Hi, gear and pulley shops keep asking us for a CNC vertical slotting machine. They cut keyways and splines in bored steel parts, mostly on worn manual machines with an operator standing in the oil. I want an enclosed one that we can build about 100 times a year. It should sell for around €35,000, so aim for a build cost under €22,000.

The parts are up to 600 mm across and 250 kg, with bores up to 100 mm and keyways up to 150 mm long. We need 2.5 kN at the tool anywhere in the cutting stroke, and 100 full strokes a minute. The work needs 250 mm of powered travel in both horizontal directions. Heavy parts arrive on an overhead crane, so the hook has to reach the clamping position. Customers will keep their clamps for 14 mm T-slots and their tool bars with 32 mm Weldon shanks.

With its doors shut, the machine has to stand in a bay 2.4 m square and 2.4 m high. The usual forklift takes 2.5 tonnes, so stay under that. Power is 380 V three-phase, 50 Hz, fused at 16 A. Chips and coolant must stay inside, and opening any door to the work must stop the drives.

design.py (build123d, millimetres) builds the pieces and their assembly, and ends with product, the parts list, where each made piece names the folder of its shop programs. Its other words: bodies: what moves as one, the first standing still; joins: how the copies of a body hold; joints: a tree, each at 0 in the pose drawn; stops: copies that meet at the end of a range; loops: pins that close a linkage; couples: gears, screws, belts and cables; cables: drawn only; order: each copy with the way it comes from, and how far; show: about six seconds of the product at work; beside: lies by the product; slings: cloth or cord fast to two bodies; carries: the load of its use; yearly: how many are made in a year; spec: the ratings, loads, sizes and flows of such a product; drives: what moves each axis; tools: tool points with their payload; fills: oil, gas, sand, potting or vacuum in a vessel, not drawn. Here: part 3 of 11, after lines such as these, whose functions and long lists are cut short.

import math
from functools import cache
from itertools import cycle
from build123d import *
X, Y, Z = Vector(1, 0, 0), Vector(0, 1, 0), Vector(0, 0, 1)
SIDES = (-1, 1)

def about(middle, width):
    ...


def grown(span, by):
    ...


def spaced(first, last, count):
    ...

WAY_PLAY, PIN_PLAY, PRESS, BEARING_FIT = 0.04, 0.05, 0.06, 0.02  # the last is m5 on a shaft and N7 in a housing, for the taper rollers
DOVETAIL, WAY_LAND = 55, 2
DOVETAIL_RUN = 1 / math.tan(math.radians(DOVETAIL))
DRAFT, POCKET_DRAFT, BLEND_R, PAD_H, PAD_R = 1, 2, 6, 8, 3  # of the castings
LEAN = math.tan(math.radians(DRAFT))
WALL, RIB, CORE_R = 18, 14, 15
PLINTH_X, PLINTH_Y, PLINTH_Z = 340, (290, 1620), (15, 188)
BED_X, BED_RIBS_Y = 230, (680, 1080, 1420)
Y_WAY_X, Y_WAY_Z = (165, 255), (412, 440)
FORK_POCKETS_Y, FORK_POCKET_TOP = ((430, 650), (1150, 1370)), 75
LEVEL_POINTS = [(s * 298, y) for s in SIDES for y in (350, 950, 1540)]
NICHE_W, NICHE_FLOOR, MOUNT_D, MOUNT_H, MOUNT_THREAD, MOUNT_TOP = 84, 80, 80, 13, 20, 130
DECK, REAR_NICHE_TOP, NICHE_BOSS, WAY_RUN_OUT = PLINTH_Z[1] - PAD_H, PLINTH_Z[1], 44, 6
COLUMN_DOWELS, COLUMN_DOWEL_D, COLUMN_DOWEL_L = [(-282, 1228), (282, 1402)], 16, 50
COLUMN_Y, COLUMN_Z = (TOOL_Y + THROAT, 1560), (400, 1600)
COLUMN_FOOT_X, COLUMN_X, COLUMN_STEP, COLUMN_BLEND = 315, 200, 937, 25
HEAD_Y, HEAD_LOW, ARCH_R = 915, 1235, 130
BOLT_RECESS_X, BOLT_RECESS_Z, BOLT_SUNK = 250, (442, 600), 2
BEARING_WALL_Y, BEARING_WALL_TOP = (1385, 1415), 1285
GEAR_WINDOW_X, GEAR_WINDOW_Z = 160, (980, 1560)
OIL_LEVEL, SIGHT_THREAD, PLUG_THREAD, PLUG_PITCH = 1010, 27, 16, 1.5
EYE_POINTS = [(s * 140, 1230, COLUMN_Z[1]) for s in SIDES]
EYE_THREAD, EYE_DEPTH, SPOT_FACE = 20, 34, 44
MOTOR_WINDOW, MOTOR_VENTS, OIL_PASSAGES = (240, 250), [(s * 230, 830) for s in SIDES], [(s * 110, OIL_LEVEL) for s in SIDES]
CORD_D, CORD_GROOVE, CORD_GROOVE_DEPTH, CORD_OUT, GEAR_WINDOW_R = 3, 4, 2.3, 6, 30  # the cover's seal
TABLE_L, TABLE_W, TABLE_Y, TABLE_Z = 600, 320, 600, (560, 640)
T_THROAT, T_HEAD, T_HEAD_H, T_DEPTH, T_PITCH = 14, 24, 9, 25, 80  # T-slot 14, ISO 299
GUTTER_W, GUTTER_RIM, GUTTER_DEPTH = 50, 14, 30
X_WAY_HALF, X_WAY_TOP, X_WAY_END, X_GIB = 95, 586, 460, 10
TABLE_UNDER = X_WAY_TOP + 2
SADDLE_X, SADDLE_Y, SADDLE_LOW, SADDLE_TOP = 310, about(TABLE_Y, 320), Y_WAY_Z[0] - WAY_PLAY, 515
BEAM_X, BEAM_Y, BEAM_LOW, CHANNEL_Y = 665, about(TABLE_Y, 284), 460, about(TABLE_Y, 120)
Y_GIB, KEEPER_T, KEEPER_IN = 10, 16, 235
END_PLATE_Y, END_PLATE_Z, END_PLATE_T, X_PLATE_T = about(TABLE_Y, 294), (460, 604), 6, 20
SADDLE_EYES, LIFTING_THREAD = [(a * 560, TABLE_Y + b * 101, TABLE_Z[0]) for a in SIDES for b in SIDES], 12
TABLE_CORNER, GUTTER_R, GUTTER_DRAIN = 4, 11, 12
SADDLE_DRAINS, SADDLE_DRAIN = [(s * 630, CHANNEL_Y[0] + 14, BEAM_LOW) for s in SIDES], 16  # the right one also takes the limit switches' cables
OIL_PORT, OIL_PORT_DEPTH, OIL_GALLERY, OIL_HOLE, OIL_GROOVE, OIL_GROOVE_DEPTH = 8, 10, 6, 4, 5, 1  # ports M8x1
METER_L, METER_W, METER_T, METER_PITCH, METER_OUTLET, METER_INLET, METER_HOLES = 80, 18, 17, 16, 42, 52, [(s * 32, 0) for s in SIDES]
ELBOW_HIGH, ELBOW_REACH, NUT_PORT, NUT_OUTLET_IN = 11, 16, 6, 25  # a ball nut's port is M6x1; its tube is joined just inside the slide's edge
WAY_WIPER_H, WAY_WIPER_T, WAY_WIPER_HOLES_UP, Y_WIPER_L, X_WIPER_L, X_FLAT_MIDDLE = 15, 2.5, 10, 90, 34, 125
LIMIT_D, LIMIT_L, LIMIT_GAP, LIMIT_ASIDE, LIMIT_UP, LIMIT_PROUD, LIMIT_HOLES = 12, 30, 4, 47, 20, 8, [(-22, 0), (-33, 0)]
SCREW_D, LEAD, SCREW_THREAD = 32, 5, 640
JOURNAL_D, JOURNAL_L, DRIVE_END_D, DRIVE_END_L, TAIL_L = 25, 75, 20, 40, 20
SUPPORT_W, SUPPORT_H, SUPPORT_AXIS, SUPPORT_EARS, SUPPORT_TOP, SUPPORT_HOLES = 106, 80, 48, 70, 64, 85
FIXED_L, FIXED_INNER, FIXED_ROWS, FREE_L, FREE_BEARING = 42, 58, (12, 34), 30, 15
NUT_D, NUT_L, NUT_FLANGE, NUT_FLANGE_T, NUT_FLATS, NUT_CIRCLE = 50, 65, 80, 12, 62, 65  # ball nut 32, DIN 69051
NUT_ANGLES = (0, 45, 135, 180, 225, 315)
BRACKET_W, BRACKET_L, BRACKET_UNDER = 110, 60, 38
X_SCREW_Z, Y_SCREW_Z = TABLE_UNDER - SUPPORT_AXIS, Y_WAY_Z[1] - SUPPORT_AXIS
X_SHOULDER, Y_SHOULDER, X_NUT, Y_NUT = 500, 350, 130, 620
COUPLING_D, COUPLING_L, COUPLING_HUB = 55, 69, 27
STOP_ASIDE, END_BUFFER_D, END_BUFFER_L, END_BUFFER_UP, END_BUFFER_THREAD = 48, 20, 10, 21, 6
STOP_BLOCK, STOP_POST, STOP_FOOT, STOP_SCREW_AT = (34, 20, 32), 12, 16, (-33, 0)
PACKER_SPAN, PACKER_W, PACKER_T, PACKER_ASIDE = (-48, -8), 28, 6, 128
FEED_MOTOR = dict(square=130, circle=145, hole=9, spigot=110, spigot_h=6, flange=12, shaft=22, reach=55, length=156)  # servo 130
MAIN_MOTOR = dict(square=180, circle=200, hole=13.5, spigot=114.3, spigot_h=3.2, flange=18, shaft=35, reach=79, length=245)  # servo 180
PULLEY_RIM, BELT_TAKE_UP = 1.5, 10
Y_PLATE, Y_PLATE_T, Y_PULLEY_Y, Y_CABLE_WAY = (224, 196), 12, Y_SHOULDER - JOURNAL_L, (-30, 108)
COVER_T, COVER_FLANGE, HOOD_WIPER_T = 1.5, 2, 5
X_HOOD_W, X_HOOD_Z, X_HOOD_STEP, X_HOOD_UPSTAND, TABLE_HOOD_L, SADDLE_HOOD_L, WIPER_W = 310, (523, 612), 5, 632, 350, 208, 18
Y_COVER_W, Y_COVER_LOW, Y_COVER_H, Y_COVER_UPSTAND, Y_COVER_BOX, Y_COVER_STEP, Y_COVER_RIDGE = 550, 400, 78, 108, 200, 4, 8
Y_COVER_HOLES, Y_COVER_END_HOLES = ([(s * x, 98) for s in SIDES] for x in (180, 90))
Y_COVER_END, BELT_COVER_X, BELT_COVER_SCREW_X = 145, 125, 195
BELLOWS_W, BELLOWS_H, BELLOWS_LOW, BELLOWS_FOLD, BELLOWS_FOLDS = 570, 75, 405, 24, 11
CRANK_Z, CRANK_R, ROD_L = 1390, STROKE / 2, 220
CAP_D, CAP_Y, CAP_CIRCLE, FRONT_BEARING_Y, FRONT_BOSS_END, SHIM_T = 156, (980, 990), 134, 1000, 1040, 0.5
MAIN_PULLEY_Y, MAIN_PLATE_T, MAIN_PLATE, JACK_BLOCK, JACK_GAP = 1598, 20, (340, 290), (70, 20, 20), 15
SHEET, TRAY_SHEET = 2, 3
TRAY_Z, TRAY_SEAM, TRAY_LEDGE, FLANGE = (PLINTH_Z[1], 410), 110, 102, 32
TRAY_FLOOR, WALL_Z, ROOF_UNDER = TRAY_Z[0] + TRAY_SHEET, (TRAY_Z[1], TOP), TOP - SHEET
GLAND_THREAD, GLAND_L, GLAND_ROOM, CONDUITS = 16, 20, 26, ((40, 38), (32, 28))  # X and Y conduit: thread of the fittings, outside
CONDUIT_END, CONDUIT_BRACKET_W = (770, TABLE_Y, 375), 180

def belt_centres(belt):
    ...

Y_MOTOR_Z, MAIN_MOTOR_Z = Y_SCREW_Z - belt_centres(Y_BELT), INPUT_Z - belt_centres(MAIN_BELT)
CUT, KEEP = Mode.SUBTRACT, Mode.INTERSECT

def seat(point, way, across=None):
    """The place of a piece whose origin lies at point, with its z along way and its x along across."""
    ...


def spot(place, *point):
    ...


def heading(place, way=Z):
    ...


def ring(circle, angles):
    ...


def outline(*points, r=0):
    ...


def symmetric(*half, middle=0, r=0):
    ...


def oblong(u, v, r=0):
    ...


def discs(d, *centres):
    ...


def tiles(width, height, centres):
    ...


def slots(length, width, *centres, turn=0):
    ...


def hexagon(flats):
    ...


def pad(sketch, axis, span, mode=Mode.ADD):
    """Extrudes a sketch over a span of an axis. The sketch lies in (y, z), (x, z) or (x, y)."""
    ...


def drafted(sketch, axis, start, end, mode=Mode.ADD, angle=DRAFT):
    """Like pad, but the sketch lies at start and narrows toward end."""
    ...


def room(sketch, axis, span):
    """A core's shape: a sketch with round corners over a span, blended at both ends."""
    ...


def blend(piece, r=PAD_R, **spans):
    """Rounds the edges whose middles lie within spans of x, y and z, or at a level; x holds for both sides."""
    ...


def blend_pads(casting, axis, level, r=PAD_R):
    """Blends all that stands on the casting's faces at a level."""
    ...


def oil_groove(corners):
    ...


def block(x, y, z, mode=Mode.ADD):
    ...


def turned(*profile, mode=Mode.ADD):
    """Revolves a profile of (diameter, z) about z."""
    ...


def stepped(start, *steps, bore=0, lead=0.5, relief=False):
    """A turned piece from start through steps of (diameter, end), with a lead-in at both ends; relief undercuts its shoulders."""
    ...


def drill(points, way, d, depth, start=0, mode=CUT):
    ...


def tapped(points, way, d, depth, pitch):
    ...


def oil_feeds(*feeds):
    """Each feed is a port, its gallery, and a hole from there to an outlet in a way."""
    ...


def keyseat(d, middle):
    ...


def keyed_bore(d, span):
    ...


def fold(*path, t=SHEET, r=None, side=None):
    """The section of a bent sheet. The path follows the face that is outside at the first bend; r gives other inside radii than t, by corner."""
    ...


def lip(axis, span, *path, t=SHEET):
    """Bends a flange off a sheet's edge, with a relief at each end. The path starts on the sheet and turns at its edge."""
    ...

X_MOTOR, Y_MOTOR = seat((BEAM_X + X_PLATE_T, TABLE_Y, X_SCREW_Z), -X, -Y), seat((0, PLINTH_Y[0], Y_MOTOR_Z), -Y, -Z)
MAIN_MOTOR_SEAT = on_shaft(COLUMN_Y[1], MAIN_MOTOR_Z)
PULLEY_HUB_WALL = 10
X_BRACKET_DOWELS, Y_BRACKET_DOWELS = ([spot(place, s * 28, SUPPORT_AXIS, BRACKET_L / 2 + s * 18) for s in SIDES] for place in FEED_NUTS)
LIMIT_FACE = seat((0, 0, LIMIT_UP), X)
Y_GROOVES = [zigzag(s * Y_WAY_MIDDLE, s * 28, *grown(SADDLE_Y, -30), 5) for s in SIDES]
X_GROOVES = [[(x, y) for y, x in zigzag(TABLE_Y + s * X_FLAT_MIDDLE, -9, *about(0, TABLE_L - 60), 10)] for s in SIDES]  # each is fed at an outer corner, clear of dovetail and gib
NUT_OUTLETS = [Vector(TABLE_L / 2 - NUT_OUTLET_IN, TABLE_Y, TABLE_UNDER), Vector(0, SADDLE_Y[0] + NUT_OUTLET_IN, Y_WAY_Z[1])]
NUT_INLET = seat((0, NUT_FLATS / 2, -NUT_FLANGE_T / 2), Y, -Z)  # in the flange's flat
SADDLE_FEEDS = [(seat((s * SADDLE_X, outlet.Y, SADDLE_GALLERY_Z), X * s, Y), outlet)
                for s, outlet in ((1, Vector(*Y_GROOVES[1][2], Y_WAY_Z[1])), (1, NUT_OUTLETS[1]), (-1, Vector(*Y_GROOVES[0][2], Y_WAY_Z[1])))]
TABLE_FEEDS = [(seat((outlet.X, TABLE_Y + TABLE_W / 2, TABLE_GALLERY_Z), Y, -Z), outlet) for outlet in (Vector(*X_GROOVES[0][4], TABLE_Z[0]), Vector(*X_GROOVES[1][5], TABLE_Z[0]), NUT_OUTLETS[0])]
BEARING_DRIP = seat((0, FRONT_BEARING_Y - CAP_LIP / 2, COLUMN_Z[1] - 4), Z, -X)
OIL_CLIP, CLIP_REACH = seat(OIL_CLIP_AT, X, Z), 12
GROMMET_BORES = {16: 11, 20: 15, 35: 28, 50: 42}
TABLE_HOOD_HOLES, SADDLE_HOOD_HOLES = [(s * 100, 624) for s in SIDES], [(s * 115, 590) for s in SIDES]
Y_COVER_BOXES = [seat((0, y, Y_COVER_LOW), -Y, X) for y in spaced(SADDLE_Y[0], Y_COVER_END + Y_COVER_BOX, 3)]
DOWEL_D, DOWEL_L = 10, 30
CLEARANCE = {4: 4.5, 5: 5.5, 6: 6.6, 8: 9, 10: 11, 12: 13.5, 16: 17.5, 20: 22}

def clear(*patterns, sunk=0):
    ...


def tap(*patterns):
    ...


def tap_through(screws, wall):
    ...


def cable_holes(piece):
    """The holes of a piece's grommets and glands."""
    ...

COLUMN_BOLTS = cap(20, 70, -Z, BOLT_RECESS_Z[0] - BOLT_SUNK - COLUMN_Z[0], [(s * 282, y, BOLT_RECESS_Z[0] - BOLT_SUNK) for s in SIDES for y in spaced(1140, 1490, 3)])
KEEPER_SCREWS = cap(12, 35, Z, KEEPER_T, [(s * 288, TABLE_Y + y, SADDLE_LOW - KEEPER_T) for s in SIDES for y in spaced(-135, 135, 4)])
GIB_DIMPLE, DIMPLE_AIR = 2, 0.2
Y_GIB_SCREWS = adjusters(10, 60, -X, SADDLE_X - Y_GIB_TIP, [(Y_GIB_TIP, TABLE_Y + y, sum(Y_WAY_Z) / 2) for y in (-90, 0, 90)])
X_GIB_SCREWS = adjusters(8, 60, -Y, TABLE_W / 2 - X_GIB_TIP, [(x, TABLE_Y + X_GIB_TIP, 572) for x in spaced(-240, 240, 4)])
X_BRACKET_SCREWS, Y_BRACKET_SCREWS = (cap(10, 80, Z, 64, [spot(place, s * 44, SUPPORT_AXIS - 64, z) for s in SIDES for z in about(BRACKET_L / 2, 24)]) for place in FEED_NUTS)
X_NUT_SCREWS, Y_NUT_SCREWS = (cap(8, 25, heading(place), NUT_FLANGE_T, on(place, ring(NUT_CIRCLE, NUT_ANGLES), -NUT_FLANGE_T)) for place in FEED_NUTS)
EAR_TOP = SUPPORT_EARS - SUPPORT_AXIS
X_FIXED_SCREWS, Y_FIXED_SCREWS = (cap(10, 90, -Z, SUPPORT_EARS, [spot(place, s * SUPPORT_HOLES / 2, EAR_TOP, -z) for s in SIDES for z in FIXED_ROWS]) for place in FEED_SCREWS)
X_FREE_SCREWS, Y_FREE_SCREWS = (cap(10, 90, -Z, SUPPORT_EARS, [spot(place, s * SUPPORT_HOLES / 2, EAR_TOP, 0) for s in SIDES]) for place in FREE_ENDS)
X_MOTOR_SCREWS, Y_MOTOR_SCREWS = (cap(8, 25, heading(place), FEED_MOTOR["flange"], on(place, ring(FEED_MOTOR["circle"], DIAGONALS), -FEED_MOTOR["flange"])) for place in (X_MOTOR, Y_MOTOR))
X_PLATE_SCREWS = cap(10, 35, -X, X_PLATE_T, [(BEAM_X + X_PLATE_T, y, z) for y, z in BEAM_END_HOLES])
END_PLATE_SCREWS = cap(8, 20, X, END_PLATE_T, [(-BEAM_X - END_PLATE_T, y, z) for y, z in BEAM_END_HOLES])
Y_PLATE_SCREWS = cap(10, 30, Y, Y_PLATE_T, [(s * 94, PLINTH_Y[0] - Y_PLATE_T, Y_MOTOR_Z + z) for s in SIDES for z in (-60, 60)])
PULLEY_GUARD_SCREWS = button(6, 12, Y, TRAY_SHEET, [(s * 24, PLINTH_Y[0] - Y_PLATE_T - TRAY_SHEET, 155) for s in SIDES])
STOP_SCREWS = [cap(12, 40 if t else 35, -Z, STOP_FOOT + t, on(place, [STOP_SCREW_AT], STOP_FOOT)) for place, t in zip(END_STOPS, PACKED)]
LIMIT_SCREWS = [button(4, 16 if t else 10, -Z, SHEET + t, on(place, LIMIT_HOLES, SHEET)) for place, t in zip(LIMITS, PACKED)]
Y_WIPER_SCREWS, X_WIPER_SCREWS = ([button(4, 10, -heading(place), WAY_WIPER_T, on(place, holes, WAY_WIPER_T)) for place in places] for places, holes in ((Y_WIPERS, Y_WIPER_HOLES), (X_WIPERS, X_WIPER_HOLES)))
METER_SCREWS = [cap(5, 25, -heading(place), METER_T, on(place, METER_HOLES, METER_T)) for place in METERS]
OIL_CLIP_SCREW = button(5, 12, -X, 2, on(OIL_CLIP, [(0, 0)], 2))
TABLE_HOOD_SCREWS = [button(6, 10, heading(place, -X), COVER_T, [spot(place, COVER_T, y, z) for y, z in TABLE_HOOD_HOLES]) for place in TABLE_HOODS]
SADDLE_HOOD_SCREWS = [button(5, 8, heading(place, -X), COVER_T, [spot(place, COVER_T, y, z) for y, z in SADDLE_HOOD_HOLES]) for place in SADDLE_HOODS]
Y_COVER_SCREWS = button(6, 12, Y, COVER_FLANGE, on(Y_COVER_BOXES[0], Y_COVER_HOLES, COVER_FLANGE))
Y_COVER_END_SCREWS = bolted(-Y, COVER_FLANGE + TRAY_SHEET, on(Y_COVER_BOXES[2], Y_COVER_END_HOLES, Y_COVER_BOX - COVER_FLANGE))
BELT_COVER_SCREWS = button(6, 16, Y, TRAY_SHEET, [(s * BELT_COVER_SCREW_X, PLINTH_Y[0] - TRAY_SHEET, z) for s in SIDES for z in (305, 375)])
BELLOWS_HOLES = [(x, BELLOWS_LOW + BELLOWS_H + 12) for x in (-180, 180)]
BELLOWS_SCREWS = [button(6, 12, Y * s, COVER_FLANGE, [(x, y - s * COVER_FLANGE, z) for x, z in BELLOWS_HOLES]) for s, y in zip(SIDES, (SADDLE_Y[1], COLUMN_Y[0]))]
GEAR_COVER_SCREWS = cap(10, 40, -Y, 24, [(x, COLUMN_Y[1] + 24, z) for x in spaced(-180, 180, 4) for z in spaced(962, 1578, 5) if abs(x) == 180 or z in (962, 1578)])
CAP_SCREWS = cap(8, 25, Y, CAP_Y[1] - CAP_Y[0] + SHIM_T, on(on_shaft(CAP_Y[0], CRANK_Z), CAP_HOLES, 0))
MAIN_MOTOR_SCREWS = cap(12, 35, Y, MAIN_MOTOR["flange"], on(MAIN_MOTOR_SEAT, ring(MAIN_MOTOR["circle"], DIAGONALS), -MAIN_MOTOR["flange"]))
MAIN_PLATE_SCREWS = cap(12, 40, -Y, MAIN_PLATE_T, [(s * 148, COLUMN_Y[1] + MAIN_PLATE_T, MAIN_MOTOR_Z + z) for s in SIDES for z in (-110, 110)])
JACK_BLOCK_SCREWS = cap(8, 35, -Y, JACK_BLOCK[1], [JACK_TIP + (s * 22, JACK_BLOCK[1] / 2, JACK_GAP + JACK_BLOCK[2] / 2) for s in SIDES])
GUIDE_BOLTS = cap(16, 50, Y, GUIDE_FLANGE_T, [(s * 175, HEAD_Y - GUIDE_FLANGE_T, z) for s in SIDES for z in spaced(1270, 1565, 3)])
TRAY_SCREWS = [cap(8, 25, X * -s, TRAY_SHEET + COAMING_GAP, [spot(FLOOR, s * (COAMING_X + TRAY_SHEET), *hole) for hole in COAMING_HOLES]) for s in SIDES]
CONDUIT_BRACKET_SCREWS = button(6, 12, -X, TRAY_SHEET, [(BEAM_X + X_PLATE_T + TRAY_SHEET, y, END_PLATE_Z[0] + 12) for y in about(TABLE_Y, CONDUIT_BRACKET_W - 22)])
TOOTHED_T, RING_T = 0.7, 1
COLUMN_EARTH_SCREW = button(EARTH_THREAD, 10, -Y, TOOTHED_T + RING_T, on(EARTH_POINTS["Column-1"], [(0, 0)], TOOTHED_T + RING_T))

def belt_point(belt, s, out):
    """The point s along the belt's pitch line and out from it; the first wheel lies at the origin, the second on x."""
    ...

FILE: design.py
def make_belt(belt):
    pitch, centres = belt["pitch"], belt_centres(belt)
    tooth = [(-0.29, 0), (-0.24, 0.26), (-0.1, 0.38), (0.1, 0.38), (0.24, 0.26), (0.29, 0)]
    r1, r2 = (n * pitch / math.tau + belt["back"] for n in belt["wheels"])
    lean = math.asin((r1 - r2) / centres)
    a, b = (r1 * math.sin(lean), r1 * math.cos(lean)), (centres + r2 * math.sin(lean), r2 * math.cos(lean))
    with BuildPart() as loop:
        with BuildLine(mode=Mode.PRIVATE) as back:
            Line(a, b)
            ThreePointArc(b, (centres + r2, 0), (b[0], -b[1]))
            Line((b[0], -b[1]), (a[0], -a[1]))
            ThreePointArc((a[0], -a[1]), (-r1, 0), a)
        teeth = Wire.make_polygon([belt_point(belt, (k + 0.5 + u) * pitch, 0.05 - belt["inset"] - depth * pitch) for k in range(belt["teeth"]) for u, depth in tooth])
        pad(Face(back.wire(), [teeth]), "z", (belt["hub"] + 2 * PULLEY_RIM, belt["hub"] + 2 * PULLEY_RIM + belt["width"]))
    return loop.part


def make_pulley(belt, wheel, bore):
    pitch, teeth, hub = belt["pitch"], belt["wheels"][wheel], belt["hub"]
    outside, end = teeth * pitch / math.pi - 2 * belt["inset"], hub + belt["width"] + 4 * PULLEY_RIM
    x, y = (min, max)[wheel](belt_point(belt, (k + 0.5) * pitch, 0) for k in range(belt["teeth"]))
    phase = math.degrees(math.atan2(y, x - wheel * belt_centres(belt)))
    with BuildPart() as pulley:
        stepped(0, (bore + 2 * PULLEY_HUB_WALL, hub), (outside + 8, hub + PULLEY_RIM), (outside, end - PULLEY_RIM), (outside + 8, end), lead=0)
        pad(discs(0.64 * pitch, *ring(outside - 0.21 * pitch, [phase + 360 * k / teeth for k in range(teeth)])), "z", (hub + PULLEY_RIM, end - PULLEY_RIM), CUT)
        keyed_bore(bore, (0, end))
        drill([(0, 0, hub / 2)], Y, 6, bore / 2 + PULLEY_HUB_WALL + 1)
    return pulley.part


def make_plug(thread, flats, long):
    with BuildPart() as plug:
        pad(discs(thread), "z", (-long, 0))
        pad(discs(1.2 * flats), "z", (0, 2))
        pad(hexagon(flats), "z", (2, 9))
    return plug.part


def make_breather():
    with BuildPart() as breather:
        add(make_plug(PLUG_THREAD, 17, 12))
        stepped(9, (12, 14), (22, 24), lead=0)
        pad(discs(6), "z", (-12, 13), CUT)
        pad(discs(3, (0, 11)), "x", about(0, 14), CUT)
    return breather.part


def make_sight_glass():
    with BuildPart() as glass:
        add(make_plug(SIGHT_THREAD, 32, 12))
        turned((10, 9), (14, 6), (24, 6), (26, 9), mode=CUT)
    return glass.part


def make_grommet(hole, wall):
    rim = wall / 2 + 2
    with BuildPart() as grommet:
        stepped(-rim, (1.1 * hole, -wall / 2), (hole, wall / 2), (hole + 5, rim), bore=GROMMET_BORES[hole], lead=1.5)
    return grommet.part


def make_gland(thread, bore):
    with BuildPart() as gland:
        stepped(-14, (thread, 0), (thread + 3, GLAND_L), lead=1)
        for span in ((0, 5), (8, 16)):
            pad(hexagon(thread + 4), "z", span)
        pad(discs(bore), "z", (-14, GLAND_L), CUT)
    return gland.part


CONDUIT_SEAT = 8


def make_conduit_fitting(thread, conduit):
    with BuildPart() as fitting:
        stepped(-12, (thread, 0), (conduit + 6, 30), lead=1)
        pad(hexagon(conduit + 8), "z", (0, CONDUIT_SEAT))
        pad(discs(thread - 8), "z", (-12, CONDUIT_SEAT), CUT)
        pad(discs(conduit), "z", (CONDUIT_SEAT, 30), CUT)
    return fitting.part


def make_toothed_washer():  # DIN 6798 A 6.4
    with BuildPart() as washer:
        with BuildSketch():
            Circle(5.5)
            Circle(3.2, mode=CUT)
            with PolarLocations(5.5, 12):
                Rectangle(2, 0.8, mode=CUT)
        extrude(amount=TOOTHED_T)
    return washer.part


def make_oil_meter():
    outlets = [(k * METER_PITCH, METER_T / 2) for k in (-1, 0, 1)]
    with BuildPart() as meter:
        block(about(0, METER_L), about(0, METER_W), (0, METER_T))
        pad(discs(13, *outlets), "y", (0, METER_OUTLET - 8))
        for outlet in outlets:
            pad(hexagon(8).moved(Pos(*outlet)), "y", (0, METER_OUTLET))
        pad(hexagon(10).moved(Pos(0, METER_T / 2)), "x", (-METER_INLET, METER_INLET))
        pad(discs(4, *outlets), "y", (METER_OUTLET - 8, METER_OUTLET), CUT)
        for s in SIDES:
            drill([(s * METER_INLET, 0, METER_T / 2)], X * -s, 6, 10)
        pad(discs(CLEARANCE[5], *METER_HOLES), "z", (0, METER_T), CUT)
    return meter.part


def make_oil_elbow(port=OIL_PORT):
    with BuildPart() as elbow:
        block(about(0, 10), about(0, 10), (0, ELBOW_HIGH + 5))
        stepped(-7, (port, 1))
        pad(hexagon(8).moved(Pos(0, ELBOW_HIGH)), "x", (0, ELBOW_REACH))
        pad(discs(3), "z", (-7, ELBOW_HIGH), CUT)
        pad(discs(4, (0, ELBOW_HIGH)), "x", (-2, ELBOW_REACH), CUT)
    return elbow.part


def make_hose_clip():
    with BuildPart() as clip:
        block((-6, CLIP_REACH), about(0, 12), (0, 2))
        pad(discs(11, (CLIP_REACH, 5.6)), "y", about(0, 12))
        pad(discs(6, (CLIP_REACH, 5.6)), "y", about(0, 12), CUT)
        pad(discs(CLEARANCE[5]), "z", (0, 2), CUT)
    return clip.part


def make_way_wiper(long, holes):
    with BuildPart() as wiper:
        pad(outline((1, 0), (0, 4), (0, 6), (5, WAY_WIPER_T), (WAY_WIPER_H, WAY_WIPER_T), (WAY_WIPER_H, 0)), "x", about(0, long))
        pad(discs(CLEARANCE[4], *holes), "z", (0, WAY_WIPER_T), CUT)
    return wiper.part


def make_limit_switch():
    with BuildPart() as switch:
        stepped(-LIMIT_L, (LIMIT_D, 0))
    return switch.part


def make_eye_bolt():  # DIN 580 M20
    with BuildPart() as eye:
        stepped(-30, (20, 0), (40, 14))
        with Locations(seat((0, 0, 37), Y)):
            Torus(28, 8)
    return eye.part


# ---------------------------------------------------------------- base, saddle and table
Y_SCREW_SEAT = Y_SCREW_Z - SUPPORT_AXIS
CHANNEL_FLOOR, CHANNEL_PAD_X, CHANNEL_PADS_Y = Y_SCREW_SEAT - PAD_H, 66, ((PLINTH_Y[0] + 6, 360), (480, 548), (892, 1024))
BED_ROOM_TOP, WAY_ROOM_TOP = CHANNEL_FLOOR - 24, Y_WAY_Z[0]
Y_MOTOR_WINDOW = [(x, Y_MOTOR_Z + z) for x, z in ((50, -152), (50, -92), (75, -92), (75, 76))]  # its lower part passes the motor's plugs, and stays open for their cables


@cache
def base_form(stock=0):
    """The base's outside, with stock on its front, ways, seat and pads. It is cast with the ways down; cores form its sides."""
    low, front, rear, (seat_front, seat_rear), seat_top = PLINTH_Z[0], PLINTH_Y[0] - stock, PLINTH_Y[1], COLUMN_Y, COLUMN_Z[0] + stock
    way_side, (way_low, way_top) = Y_WAY_X[1] + stock, grown(Y_WAY_Z, stock)
    bed = symmetric((BED_X, DECK), (BED_X, way_low), (way_side, way_low), (way_side, way_top))
    with BuildPart(mode=Mode.PRIVATE) as form:
        pad(outline((front, low), (rear, low), (rear - (DECK - low) * LEAN, DECK), (front, DECK)), "x", (-PLINTH_X, PLINTH_X))
        pad(outline((seat_front, DECK), (seat_rear + (seat_top - DECK) * LEAN, DECK), (seat_rear, seat_top), (seat_front, seat_top)), "x", (-COLUMN_FOOT_X, COLUMN_FOOT_X))
        pad(bed.face().fillet_2d(PAD_R, [v for v in bed.vertices() if abs(v.X) < way_side and v.Y > DECK]), "y", (front, seat_front))
        fillet([e for e in form.edges() if e.center().Y > seat_rear and abs((e % 0).Z) > 0.9], 2 * BLEND_R)
        pad(tiles(2 * (BED_X + CORE_R), 2 * CORE_R, [(0, seat_front)]) - discs(2 * CORE_R, *[(s * (BED_X + CORE_R), seat_front - CORE_R) for s in SIDES]), "z", (DECK, COLUMN_Z[0]))
        fillet([e for e in form.edges() if math.isclose(e.center().Z, DECK) and e.center().Y > front + 1], BLEND_R)
        drafted(oblong((-Y_WAY_X[0], Y_WAY_X[0]), (front - 60, seat_front + 2), CORE_R), "z", way_top, CHANNEL_FLOOR, CUT, POCKET_DRAFT)
        fillet([e for e in form.edges() if math.isclose(e.center().Z, CHANNEL_FLOOR) and e.center().Y > front + 1], BLEND_R)
        for y in CHANNEL_PADS_Y:
            drafted(oblong((-CHANNEL_PAD_X, CHANNEL_PAD_X), y, 10), "z", CHANNEL_FLOOR, Y_SCREW_SEAT + stock, angle=10)
        for x, y in LEVEL_POINTS:
            s = math.copysign(1, x)
            add(room(oblong((x - s * NICHE_W / 2, s * (PLINTH_X + 40)), about(y, NICHE_W), 25), "z", (NICHE_FLOOR - PAD_H, REAR_NICHE_TOP)), mode=CUT)
        drafted(discs(NICHE_BOSS, *LEVEL_POINTS), "z", NICHE_FLOOR - PAD_H, NICHE_FLOOR + stock, angle=10)
        for level in (CHANNEL_FLOOR, NICHE_FLOOR - PAD_H):
            blend_pads(form, "z", level)
    return form.part


@cache
def base_rooms():
    """Five bays, open below, with windows in the ribs between them. The first two reach up under the ways."""
    low, under = PLINTH_Z[0] - 2 * CORE_R, DECK - WALL
    bed = [(PLINTH_X - WALL, low), (PLINTH_X - WALL, under), (BED_X - WALL, under), (BED_X - WALL, BED_ROOM_TOP)]
    way_room = symmetric(*bed[:-1], (BED_X - WALL, WAY_ROOM_TOP), (Y_WAY_X[0] + RIB, WAY_ROOM_TOP), (Y_WAY_X[0] + RIB, BED_ROOM_TOP), r=CORE_R)
    seat_room = symmetric((PLINTH_X - WALL, low), (PLINTH_X - WALL, under - 20), (COLUMN_FOOT_X - WALL, under + 5), (COLUMN_FOOT_X - WALL, COLUMN_Z[0] - 80), (BOLT_RECESS_X - WALL, COLUMN_Z[0] - 22), r=CORE_R)
    walls = (PLINTH_Y[0] + WALL, *BED_RIBS_Y, COLUMN_Y[1] - RIB)
    with BuildPart(mode=Mode.PRIVATE) as rooms:
        for bay in zip(walls, walls[1:]):
            add(room(symmetric(*bed, r=CORE_R) if bay[0] < COLUMN_Y[0] else seat_room, "y", grown(bay, -RIB / 2)))
        for bay in (walls[:2], (walls[1], COLUMN_Y[0] - RIB)):
            add(room(way_room, "y", grown(bay, -RIB / 2)))
        add(room(oblong((-BED_X, BED_X), (low, under), CORE_R), "y", (walls[-1] + RIB / 2, PLINTH_Y[1] - WALL)))
        pad(oblong((-150, 150), (90, 260), 50), "y", grown(BED_RIBS_Y[::2], RIB))
        for x, y in LEVEL_POINTS:
            s, top = math.copysign(1, x), REAR_NICHE_TOP + RIB if y > COLUMN_Y[0] else DECK
            pad(oblong((x - s * (NICHE_W / 2 + RIB), s * (PLINTH_X + 40)), about(y, NICHE_W + 2 * WALL), 30), "z", (low, top), CUT)
            fillet(rooms.edges(Select.NEW), PAD_R)
        pad(symmetric(*Y_MOTOR_WINDOW, r=10), "y", (PLINTH_Y[0] - 2 * WALL, PLINTH_Y[0] + 2 * WALL))  # for the Y motor and its cables
        for pocket in FORK_POCKETS_Y:
            pad(oblong(pocket, (low, FORK_POCKET_TOP), 20), "x", (-PLINTH_X, PLINTH_X))
    return rooms.part


BASE_TAPPED = (*STOP_SCREWS[2:], COLUMN_BOLTS, Y_FIXED_SCREWS, Y_FREE_SCREWS, *TRAY_SCREWS, *LIMIT_SCREWS[2:], Y_PLATE_SCREWS, BELT_COVER_SCREWS, OIL_CLIP_SCREW)


def make_base():
    with BuildPart() as base:
        add(base_form())
        add(base_rooms(), mode=CUT)
        block((-PLINTH_X, PLINTH_X), (COLUMN_Y[0] - WAY_RUN_OUT, COLUMN_Y[0]), (COLUMN_Z[0], Y_WAY_Z[1]), CUT)
        pad(discs(MOUNT_THREAD, *LEVEL_POINTS), "z", (PLINTH_Z[0], NICHE_FLOOR), CUT)
        pad(discs(COLUMN_DOWEL_D, *COLUMN_DOWELS), "z", about(COLUMN_Z[0], COLUMN_DOWEL_L), CUT)
        tap(*BASE_TAPPED)
    return base.part


def make_machine_mount():
    with BuildPart() as mount:
        turned((0, 0), (MOUNT_D, 0), (MOUNT_D, MOUNT_H / 2), (MOUNT_D / 2, MOUNT_H), (MOUNT_THREAD, MOUNT_H), (MOUNT_THREAD, MOUNT_TOP), (0, MOUNT_TOP))
        pad(hexagon(13), "z", (MOUNT_TOP, MOUNT_TOP + 12))
    return mount.part


def x_flank(z):
    return X_WAY_HALF + (z - TABLE_Z[0]) * DOVETAIL_RUN


def saddle_form(stock=0):
    """The saddle's outside, parted at the underside of its beam, with stock on the faces that are machined."""
    with BuildPart(mode=Mode.PRIVATE) as form:
        drafted(oblong(about(0, 2 * (BEAM_X + stock + 2)), grown(BEAM_Y, (TABLE_Z[0] - BEAM_LOW) * LEAN)), "z", BEAM_LOW, TABLE_Z[0] + stock)
        drafted(oblong((-SADDLE_X, SADDLE_X), grown(SADDLE_Y, stock + 1)), "z", BEAM_LOW, SADDLE_TOP)
        blend(form, 2 * BLEND_R, x=(SADDLE_X - BLEND_R, SADDLE_X), z=SADDLE_TOP)
        blend(form, BLEND_R - 1, x=(0, SADDLE_X), y=grown(BEAM_Y, PAD_R), z=(BEAM_LOW + BLEND_R, SADDLE_TOP))
        drafted(oblong(about(0, 2 * (SADDLE_X + stock + 1)), grown(SADDLE_Y, stock + 1)), "z", BEAM_LOW, SADDLE_LOW - stock)
    return form.part

SADDLE_TUNNELS, TUNNEL_END, TUNNEL_OPEN = ((BEAM_Y[0] + RIB, CHANNEL_Y[0] - RIB), (CHANNEL_Y[1] + RIB, BEAM_Y[1] - RIB)), BEAM_X - 40, SADDLE_X + 12


def saddle_room(y):
    """A tunnel under an X way, open below at both ends."""
    low, stop = BEAM_LOW - 2 * CORE_R, STOP_SCREWS[1].points[0]
    with BuildPart(mode=Mode.PRIVATE) as tunnel:
        add(room(symmetric((TUNNEL_OPEN, BEAM_LOW + 4), (TUNNEL_OPEN, low), (TUNNEL_END, low), (TUNNEL_END, TABLE_Z[0] - WALL), r=10), "y", y))
        if y[1] < TABLE_Y:  # the front one has a boss for the left stop's screw
            add(room(oblong(about(stop.X, 32), (TABLE_Z[0] - 34, TABLE_Z[0]), 10), "y", (BEAM_Y[0], stop.Y + 16)), mode=CUT)
            fillet(tunnel.edges(Select.NEW), PAD_R)
    return tunnel.part


SADDLE_TAPPED = (*STOP_SCREWS[:2], X_FIXED_SCREWS, X_FREE_SCREWS, *LIMIT_SCREWS[:2], KEEPER_SCREWS, Y_BRACKET_SCREWS, METER_SCREWS[0], Y_GIB_SCREWS, X_PLATE_SCREWS, END_PLATE_SCREWS,
                 Y_COVER_SCREWS, BELLOWS_SCREWS[0], *Y_WIPER_SCREWS)


def make_saddle():
    with BuildPart() as saddle:
        add(saddle_form())
        pad(symmetric((SADDLE_X, SADDLE_LOW), (SADDLE_X, BEAM_LOW), (BEAM_X, BEAM_LOW), (BEAM_X, TABLE_Z[0])), "y", SADDLE_Y, KEEP)
        add([saddle_room(y) for y in SADDLE_TUNNELS], mode=CUT)
        pad(symmetric(*[(x_flank(z), z) for z in (TABLE_Z[0], X_WAY_TOP - WAY_LAND)], (x_flank(X_WAY_TOP - WAY_LAND), X_WAY_TOP), middle=TABLE_Y), "x", (-X_WAY_END, X_WAY_END))
        block((-Y_WAY_X[1], Y_WAY_X[1] + Y_GIB), SADDLE_Y, (Y_WAY_Z[0] - 1, Y_WAY_Z[1]), CUT)
        block((-BEAM_X, BEAM_X), CHANNEL_Y, (X_SCREW_Z - SUPPORT_AXIS, X_WAY_TOP), CUT)
        for groove in Y_GROOVES:
            pad(oil_groove(groove), "z", (Y_WAY_Z[1], Y_WAY_Z[1] + OIL_GROOVE_DEPTH), CUT)
        oil_feeds(*SADDLE_FEEDS)
        tapped(NUT_OUTLETS[1:], Z, OIL_PORT, OIL_PORT_DEPTH, 1)
        drill(SADDLE_DRAINS, Z, SADDLE_DRAIN, X_SCREW_Z - BEAM_LOW)
        drill(SADDLE_EYES, -Z, LIFTING_THREAD, WALL)
        drill(Y_BRACKET_DOWELS, Z, DOWEL_D, DOWEL_L / 2)
        tap(*SADDLE_TAPPED)
    return saddle.part


def make_keeper():
    with BuildPart() as keeper:
        block((KEEPER_IN, SADDLE_X), SADDLE_Y, (SADDLE_LOW - KEEPER_T, SADDLE_LOW))
        clear(KEEPER_SCREWS)
    return keeper.part


def dimples(screws):
    drill(screws.points, screws.way, screws.d + DIMPLE_AIR, screws.length)


def make_y_gib():
    with BuildPart() as gib:
        block((Y_WAY_X[1] + WAY_PLAY, Y_WAY_X[1] + Y_GIB), SADDLE_Y, (Y_WAY_Z[0], Y_WAY_Z[1] - WAY_PLAY))
        dimples(Y_GIB_SCREWS)
    return gib.part


GUTTERS_X = [sorted((s * (TABLE_L / 2 - GUTTER_RIM - GUTTER_W), s * (TABLE_L / 2 - GUTTER_RIM))) for s in SIDES]
GUTTER_DRAINS = [(sum(x) / 2, TABLE_Y + TABLE_W / 2, TABLE_Z[1] - GUTTER_DEPTH + 7) for x in GUTTERS_X]
T_FLOOR = TABLE_Z[1] - T_DEPTH
T_SLOT = ((T_HEAD / 2, T_FLOOR), (T_HEAD / 2, T_FLOOR + T_HEAD_H), (T_THROAT / 2, T_FLOOR + T_HEAD_H), (T_THROAT / 2, TABLE_Z[1]))
TABLE_TAPPED = (X_BRACKET_SCREWS, X_GIB_SCREWS, METER_SCREWS[1], *TABLE_HOOD_SCREWS, *X_WIPER_SCREWS)


def make_table():
    (low, top), along = TABLE_Z, about(0, TABLE_L)
    with BuildPart() as table:
        pad(oblong(along, about(TABLE_Y, TABLE_W), TABLE_CORNER), "z", TABLE_Z)
        pad(symmetric(*[(x_flank(z) + X_GIB / 2, z) for z in (low, TABLE_UNDER)], middle=TABLE_Y + X_GIB / 2), "x", along, CUT)
        for x in GUTTERS_X:
            pad(oblong(x, about(TABLE_Y, TABLE_W - 2 * GUTTER_RIM), GUTTER_R), "z", (top - GUTTER_DEPTH, top), CUT)
        drill(GUTTER_DRAINS, -Y, GUTTER_DRAIN, GUTTER_RIM + 2)
        for k in (-1, 0, 1):
            pad(symmetric(*T_SLOT, middle=TABLE_Y + k * T_PITCH), "x", (GUTTERS_X[0][1], GUTTERS_X[1][0]), CUT)
        for groove in X_GROOVES:
            pad(oil_groove(groove), "z", (low, low + OIL_GROOVE_DEPTH), CUT)
        oil_feeds(*TABLE_FEEDS)
        tapped(NUT_OUTLETS[:1], Z, OIL_PORT, OIL_PORT_DEPTH, 1)
        drill(X_BRACKET_DOWELS, Z, DOWEL_D, DOWEL_L / 2)
        tap(*TABLE_TAPPED)
    return table.part


def make_x_gib():
    low, top = TABLE_Z[0] + 0.5, TABLE_UNDER
    with BuildPart() as gib:
        pad(outline(*[(TABLE_Y + x_flank(z) + off, z) for z, off in ((low, WAY_PLAY), (low, X_GIB), (top, X_GIB), (top, WAY_PLAY))]), "x", about(0, TABLE_L - 4))
        dimples(X_GIB_SCREWS)
    return gib.part


def make_nut_bracket():  # nut housing 32, drawn on the Y screw
    with BuildPart() as bracket:
        block(about(0, BRACKET_W), (Y_NUT, Y_NUT + BRACKET_L), (Y_SCREW_Z - BRACKET_UNDER, Y_SCREW_Z + SUPPORT_AXIS))
        drill([(0, Y_NUT, Y_SCREW_Z)], Y, NUT_D, BRACKET_L)
        drill(Y_BRACKET_DOWELS, -Z, DOWEL_D, DOWEL_L / 2 + 1)  # dowels square it to the ways; the screw's supports are then set to the nut from above
        clear(Y_BRACKET_SCREWS, sunk=BRACKET_UNDER)
        tap(Y_NUT_SCREWS)
    return bracket.part


def make_stop_block():
    (long, wide, high), face = STOP_BLOCK, -END_BUFFER_L
    with BuildPart() as stop:
        block((face - long, face), about(0, wide), (0, STOP_FOOT))
        block((face - STOP_POST, face), about(0, wide), (0, high))
        drill([(face, 0, END_BUFFER_UP)], -X, END_BUFFER_THREAD, STOP_POST)
        pad(discs(CLEARANCE[12], STOP_SCREW_AT), "z", (0, STOP_FOOT), CUT)
    return stop.part


def make_stop_packer():  # lifts the left buffer and switch above the table's wipers
    with BuildPart() as packer:
        pad(oblong(PACKER_SPAN, about(0, PACKER_W), 3) - slots(25, CLEARANCE[12], (sum(PACKER_SPAN) / 2, 0)), "z", (-PACKER_T, 0))
    return packer.part


def make_end_buffer():
    with BuildPart() as buffer:
        stepped(-10, (END_BUFFER_THREAD, 0), (END_BUFFER_D, END_BUFFER_L))
    return buffer.part


LIMIT_BRACKET_W = 20


def make_limit_bracket():
    with BuildPart() as bracket:
        pad(fold((LIMIT_HOLES[1][0] - 7, 0), (-LIMIT_PROUD, 0), (-LIMIT_PROUD, LIMIT_UP + LIMIT_BRACKET_W / 2)), "y", about(0, LIMIT_BRACKET_W))
        drill([LIMIT_FACE.position], -X, LIMIT_D + 0.4, LIMIT_L)
        pad(discs(CLEARANCE[4], *LIMIT_HOLES), "z", (0, SHEET), CUT)
    return bracket.part


def make_ball_screw():
    with BuildPart() as screw:
        stepped(-JOURNAL_L - DRIVE_END_L, (DRIVE_END_D, -JOURNAL_L), (JOURNAL_D, 0), (SCREW_D, SCREW_THREAD), (JOURNAL_D, SCREW_THREAD + TAIL_L))
        keyseat(DRIVE_END_D, -JOURNAL_L - DRIVE_END_L / 2)
    return screw.part


def make_ball_nut():
    with BuildPart() as nut:
        stepped(-NUT_FLANGE_T, (NUT_FLANGE, 0), (NUT_D, NUT_L), bore=SCREW_D + 0.4)
        block(about(0, 2 * NUT_FLANGE), about(0, NUT_FLATS), (-NUT_FLANGE_T, NUT_L), KEEP)
        pad(discs(9, *ring(NUT_CIRCLE, NUT_ANGLES)), "z", (-NUT_FLANGE_T, 0), CUT)
        drill([NUT_INLET.position], -Y, NUT_PORT, OIL_PORT_DEPTH)
        drill([NUT_INLET.position], -Y, OIL_HOLE, NUT_FLATS / 2)
    return nut.part


COLLAR_D = 38


def make_screw_support(fixed):
    span, rows = ((-2 - FIXED_L, -2), [-z for z in FIXED_ROWS]) if fixed else (about(0, FREE_L), [0])
    with BuildPart() as housing:
        pad(symmetric((SUPPORT_W / 2, -SUPPORT_AXIS), (SUPPORT_W / 2, EAR_TOP), (SUPPORT_TOP / 2, EAR_TOP), (SUPPORT_TOP / 2, SUPPORT_H - SUPPORT_AXIS)), "z", span)
        if fixed:
            block(about(0, SUPPORT_TOP - 2), about(0, SUPPORT_TOP - 2), (2 - FIXED_INNER, span[0]))
        pad(discs(11, *[(s * SUPPORT_HOLES / 2, z) for s in SIDES for z in rows]), "y", (-SUPPORT_AXIS, EAR_TOP), CUT)
        pad(discs(COLLAR_D + 0.1), "z", (-FIXED_INNER, FREE_L), CUT)
    return housing.part


def make_coupling():
    waves = [(COUPLING_D - (8, 1)[k % 2], z) for k, z in enumerate(spaced(COUPLING_HUB, COUPLING_L - COUPLING_HUB, 8)[1:])]
    with BuildPart() as coupling:
        stepped(0, (COUPLING_D, COUPLING_HUB), *waves, (COUPLING_D, COUPLING_L), bore=DRIVE_END_D)
        pad(discs(FEED_MOTOR["shaft"]), "z", (0, COUPLING_L - COUPLING_HUB), CUT)
        for z in ((0, COUPLING_HUB - 5), (COUPLING_L - COUPLING_HUB + 5, COUPLING_L)):
            block((-COUPLING_D, 0), about(0, 1.5), z, CUT)
    return coupling.part


def make_x_motor_plate():  # servo 130 seat
    with BuildPart() as plate:
        pad(oblong(END_PLATE_Y, END_PLATE_Z, 5), "x", (BEAM_X, BEAM_X + X_PLATE_T))
        drill([X_MOTOR.position], -X, FEED_MOTOR["spigot"], X_PLATE_T)
        clear(X_PLATE_SCREWS)
        tap_through(X_MOTOR_SCREWS, X_PLATE_T)
        tap(SADDLE_HOOD_SCREWS[1], CONDUIT_BRACKET_SCREWS)
    return plate.part


def make_conduit_bracket():
    face, (x, y, under), top = BEAM_X + X_PLATE_T, CONDUIT_END, END_PLATE_Z[0] + 22
    with BuildPart() as bracket:
        pad(fold((face, top), (face, under), (x + 35, under), t=TRAY_SHEET), "y", about(y, CONDUIT_BRACKET_W))
        pad(oblong(about(y, FEED_MOTOR["square"] + 6), (under + 30, top + 20), 10), "x", (face, face + TRAY_SHEET), CUT)
        drill([CONDUIT_END], Z, CONDUITS[0][0] + 0.5, TRAY_SHEET)
        clear(CONDUIT_BRACKET_SCREWS)
    return bracket.part


def make_saddle_end_plate():
    with BuildPart() as plate:
        pad(oblong(END_PLATE_Y, END_PLATE_Z, 5), "x", (-BEAM_X - END_PLATE_T, -BEAM_X))
        clear(END_PLATE_SCREWS)
        tap(SADDLE_HOOD_SCREWS[0])
    return plate.part


def belt_slots(plate_screws):
    hole = CLEARANCE[plate_screws.d]
    return slots(hole + BELT_TAKE_UP, hole, *[(p.X, p.Z) for p in plate_screws.points], turn=90)


def tooling_holes(place, plate_screws):
    return [Vector(p.X, place.position.Y, place.position.Z + (p.Z - place.position.Z) / 2) for p in plate_screws.points]


def make_motor_plate(motor, place, thick, size, motor_screws, plate_screws):  # slotted to take up the belt
    span = (place.position.Y, spot(place, 0, 0, thick).Y)
    with BuildPart() as plate:
        pad(oblong(about(0, size[0]), about(place.position.Z, size[1]), 10), "y", span)
        drill([place.position], heading(place), motor["spigot"], thick)
        pad(belt_slots(plate_screws), "y", span, CUT)
        drill(tooling_holes(place, plate_screws), heading(place), CLEARANCE[6], thick)
        tap_through(motor_screws, thick)
    return plate.part


def make_y_motor_plate():
    with BuildPart() as plate:
        add(make_motor_plate(FEED_MOTOR, Y_MOTOR, Y_PLATE_T, Y_PLATE, Y_MOTOR_SCREWS, Y_PLATE_SCREWS))
        tap_through(PULLEY_GUARD_SCREWS, Y_PLATE_T)
    return plate.part


def make_main_motor_plate():
    return make_motor_plate(MAIN_MOTOR, MAIN_MOTOR_SEAT, MAIN_PLATE_T, MAIN_PLATE, MAIN_MOTOR_SCREWS, MAIN_PLATE_SCREWS)


def make_y_belt_cover():
    t, inner, face = TRAY_SHEET, BELT_COVER_X - TRAY_SHEET, PLINTH_Y[0]
    half = [(BELT_COVER_SCREW_X + FLANGE / 2, face), (inner, face), (inner, Y_COVER_END)]
    with BuildPart() as cover:
        pad(fold(*half, *[(-x, y) for x, y in reversed(half)], t=t), "z", (DECK, Y_WAY_Z[1]))
        block((2 * t - inner, inner - 2 * t), (Y_COVER_END - t, Y_COVER_END), (Y_WAY_Z[1], Y_COVER_LOW + Y_COVER_UPSTAND))
        clear(BELT_COVER_SCREWS, Y_COVER_END_SCREWS)
    return cover.part


def make_pulley_guard():  # shuts the belt's cover from below
    face, front = PLINTH_Y[0] - Y_PLATE_T, Y_COVER_END + 1
    with BuildPart() as guard:
        pad(oblong(about(0, 2 * (BELT_COVER_X - TRAY_SHEET - 1)), (front, face - 1), 4), "z", (TRAY_Z[0], TRAY_FLOOR))
        lip("x", about(0, 76), (front, TRAY_FLOOR), (face, TRAY_FLOOR), (face, PULLEY_GUARD_SCREWS.points[0].Z - 12), t=TRAY_SHEET)
        cable_holes("Pulley guard")
        clear(PULLEY_GUARD_SCREWS)
    return guard.part


def hood_section(inset):
    half, (low, top) = X_HOOD_W / 2 - inset, X_HOOD_Z
    return fold((-half, low), (-half, top - inset), (half, top - inset), (half, low), t=COVER_T)


def make_table_hood():
    under = X_HOOD_Z[1] - COVER_T
    with BuildPart() as hood:
        pad(hood_section(0), "x", (0, TABLE_HOOD_L))
        lip("y", about(0, X_HOOD_W - 16), (TABLE_HOOD_L, under), (0, under), (0, X_HOOD_UPSTAND), t=COVER_T)
        pad(discs(CLEARANCE[6], *TABLE_HOOD_HOLES), "x", (0, COVER_T), CUT)
    return hood.part


def make_hood_wiper():  # on the saddle hood's inner end, which the table hood covers over the whole travel
    low, top = X_HOOD_Z
    span = (-SADDLE_HOOD_L, HOOD_WIPER_T - SADDLE_HOOD_L)
    with BuildPart() as wiper:
        for inset, mode in ((COVER_T, Mode.ADD), (X_HOOD_STEP, CUT)):
            pad(oblong(about(0, X_HOOD_W - 2 * inset), (low - 10, top - inset), COVER_T), "x", span, mode)
        block(span, about(0, X_HOOD_W), X_HOOD_Z, KEEP)
    return wiper.part


def make_saddle_hood():
    top = X_HOOD_Z[1] - X_HOOD_STEP
    with BuildPart() as hood:
        pad(hood_section(X_HOOD_STEP), "x", (-SADDLE_HOOD_L, COVER_T))
        for y, z in SADDLE_HOOD_HOLES:
            lip("y", about(y, 40), (-SADDLE_HOOD_L, top), (COVER_T, top), (COVER_T, z - 10), t=COVER_T)
        pad(discs(CLEARANCE[5], *SADDLE_HOOD_HOLES), "x", (0, COVER_T), CUT)
    return hood.part


def make_cover_box(k):
    """Box k of the telescopic cover: a wiper at its far end rides on the next box, and draws that out by its rim."""
    def roof(inset):
        half, eave = Y_COVER_W / 2 - inset, Y_COVER_H - inset
        return symmetric((half, 0), (half, eave), (0, eave + Y_COVER_RIDGE))

    outer, gap, first, last = k * Y_COVER_STEP, 0.1, k == 0, k == len(Y_COVER_BOXES) - 1
    with BuildPart() as box:
        pad(roof(outer), "z", (0, Y_COVER_BOX))
        if not first:
            pad(roof(outer - Y_COVER_STEP + COVER_T + gap), "z", (0, WIPER_W))
        if first or last:
            span, holes = ((0, COVER_FLANGE), Y_COVER_HOLES) if first else ((Y_COVER_BOX - COVER_FLANGE, Y_COVER_BOX), Y_COVER_END_HOLES)
            block(about(0, Y_COVER_W - 2 * outer), (0, Y_COVER_UPSTAND), span)
            pad(discs(CLEARANCE[6], *holes), "z", span, CUT)
        pad(roof(outer + COVER_T), "z", (COVER_FLANGE if first else 0, Y_COVER_BOX if last else Y_COVER_BOX - WIPER_W), CUT)
        pad(roof(outer + Y_COVER_STEP - gap), "z", (0, Y_COVER_BOX), CUT)
    return box.part


def make_bellows():
    long = COLUMN_Y[0] - SADDLE_Y[1]
    stations = spaced(COVER_FLANGE, long - COVER_FLANGE, 2 * BELLOWS_FOLDS + 1)

    def section(inset, z, wall=2.5):
        half, top = BELLOWS_W / 2 - inset, BELLOWS_H - inset
        return symmetric((half, top), (half, 0), (half - wall, 0), (half - wall, top - wall)).moved(Pos(0, 0, z))

    with BuildPart() as bellows:
        loft([section((BELLOWS_FOLD - 2.5) * (k % 2), z) for k, z in enumerate(stations)], ruled=True)
        for z in ((0, COVER_FLANGE), (long - COVER_FLANGE, long)):
            block(about(0, BELLOWS_W), (0, BELLOWS_H + 22), z)
            block(about(0, BELLOWS_W - 2 * BELLOWS_FOLD), (0, BELLOWS_H - BELLOWS_FOLD), z, CUT)
            pad(discs(CLEARANCE[6], *[(x, up - BELLOWS_LOW) for x, up in BELLOWS_HOLES]), "z", z, CUT)
    return bellows.part


# ---------------------------------------------------------------- column and main drive
COLUMN_PARTING, COLUMN_REAR_WALL, SUMP = sum(COLUMN_Y) / 2, COLUMN_Y[1] - 30, GEAR_WINDOW_Z[0] - 8
COLUMN_SWELL = (COLUMN_Y[1] - COLUMN_PARTING) * LEAN


def column_section(out, low):
    """The column seen from the front, so far outside its sizes."""
    top = COLUMN_Z[1] + out
    with BuildSketch(mode=Mode.PRIVATE) as section:
        add(symmetric((COLUMN_FOOT_X + out, low), (COLUMN_FOOT_X + out, COLUMN_STEP + out), (COLUMN_X + out, COLUMN_STEP + out), (COLUMN_X + out, top)))
        fillet(section.vertices().group_by(Axis.Y)[1].sort_by(Axis.X)[1:3], COLUMN_BLEND - out)
        fillet([v for v in section.vertices() if v.Y > top - 1 or v.Y > low + 1 and abs(v.X) > BOLT_RECESS_X], 2 * BLEND_R + out - COLUMN_SWELL)
    return section.sketch


@cache
def column_form(stock=0):
    """The column's outside, with stock on its foot, its back and the head's face. Sides and top lean from the parting"""
    (front, back), section = COLUMN_Y, column_section(COLUMN_SWELL, COLUMN_Z[0] - COLUMN_SWELL - stock)
    with BuildPart(mode=Mode.PRIVATE) as form:
        for end in (HEAD_Y - stock, back + stock):
            drafted(section, "y", COLUMN_PARTING, end)
        throat = outline((HEAD_Y - ARCH_R, HEAD_LOW + ARCH_R * LEAN), (front, HEAD_LOW - (front - HEAD_Y) * LEAN), (front, 0), (HEAD_Y - ARCH_R, 0))
        pad(throat.face().fillet_2d(ARCH_R, throat.vertices().sort_by_distance((front, HEAD_LOW))[:1]), "x", (-PLINTH_X, PLINTH_X), CUT)
    return form.part


def bolt_recess(s):
    return room(oblong(grown(COLUMN_Y, -30), BOLT_RECESS_Z, CORE_R), "x", (s * BOLT_RECESS_X, s * PLINTH_X))


def motor_windows():
    return oblong(about(0, MOTOR_WINDOW[0]), about(MAIN_MOTOR_Z, MOTOR_WINDOW[1]), 20) + discs(80, *MOTOR_VENTS)


def gear_window(out=0):
    return oblong(about(0, 2 * (GEAR_WINDOW_X + out)), grown(GEAR_WINDOW_Z, out), GEAR_WINDOW_R + out)


@cache
def motor_room():
    inner, foot, recess = COLUMN_X - WALL, COLUMN_FOOT_X - WALL, BOLT_RECESS_X - WALL
    with BuildPart(mode=Mode.PRIVATE) as rooms:
        add(room(symmetric((recess, COLUMN_Z[0] - 4 * CORE_R), (recess, BOLT_RECESS_Z[1] + WALL), (foot, BOLT_RECESS_Z[1] + WALL), (foot, COLUMN_STEP - WALL), (inner, COLUMN_STEP - WALL),
                           (inner, SUMP - WALL), r=CORE_R), "y", (COLUMN_Y[0] + WALL, COLUMN_REAR_WALL)))
        pad(motor_windows(), "y", (COLUMN_REAR_WALL, COLUMN_Y[1] + WALL))
    return rooms.part


@cache
def gear_room():
    front, roof, inner, head = COLUMN_Y[0], COLUMN_Z[1] - WALL, COLUMN_X - WALL, HEAD_Y + 42
    with BuildPart(mode=Mode.PRIVATE) as rooms:
        add(room(outline((front + WALL, SUMP), (COLUMN_REAR_WALL, SUMP), (COLUMN_REAR_WALL, roof), (head, roof), (head, HEAD_LOW + WALL), (front - 65, HEAD_LOW + WALL),
                         (front + WALL, HEAD_LOW - 65), r=CORE_R), "x", (-inner, inner)))
        block((-COLUMN_X, COLUMN_X), BEARING_WALL_Y, (SUMP - WALL, BEARING_WALL_TOP), CUT)
        fillet(rooms.edges(Select.NEW), BLEND_R)
        pad(discs(60, *OIL_PASSAGES), "y", BEARING_WALL_Y)
        pad(discs(CAP_D + 2 * WALL, (0, CRANK_Z)), "y", (HEAD_Y, FRONT_BOSS_END), CUT)
        drill(EYE_POINTS, -Z, 56, EYE_DEPTH + WALL)
        blend_pads(rooms, "y", head, BLEND_R)
        blend_pads(rooms, "z", roof, BLEND_R)
        pad(oblong(about(0, 2 * WALL), (HEAD_Y, BEARING_DRIP.position.Y + WALL), BLEND_R), "z", (CRANK_Z, COLUMN_Z[1]), CUT)  # a rib carries the oil way down to the boss
        fillet(rooms.edges(Select.NEW), PAD_R)
        pad(gear_window(), "y", (COLUMN_REAR_WALL - CORE_R, COLUMN_Y[1] + WALL))
    return rooms.part


COLUMN_TAPPED = (GEAR_COVER_SCREWS, MAIN_PLATE_SCREWS, JACK_BLOCK_SCREWS, COLUMN_EARTH_SCREW, CAP_SCREWS, GUIDE_BOLTS, BELLOWS_SCREWS[1])
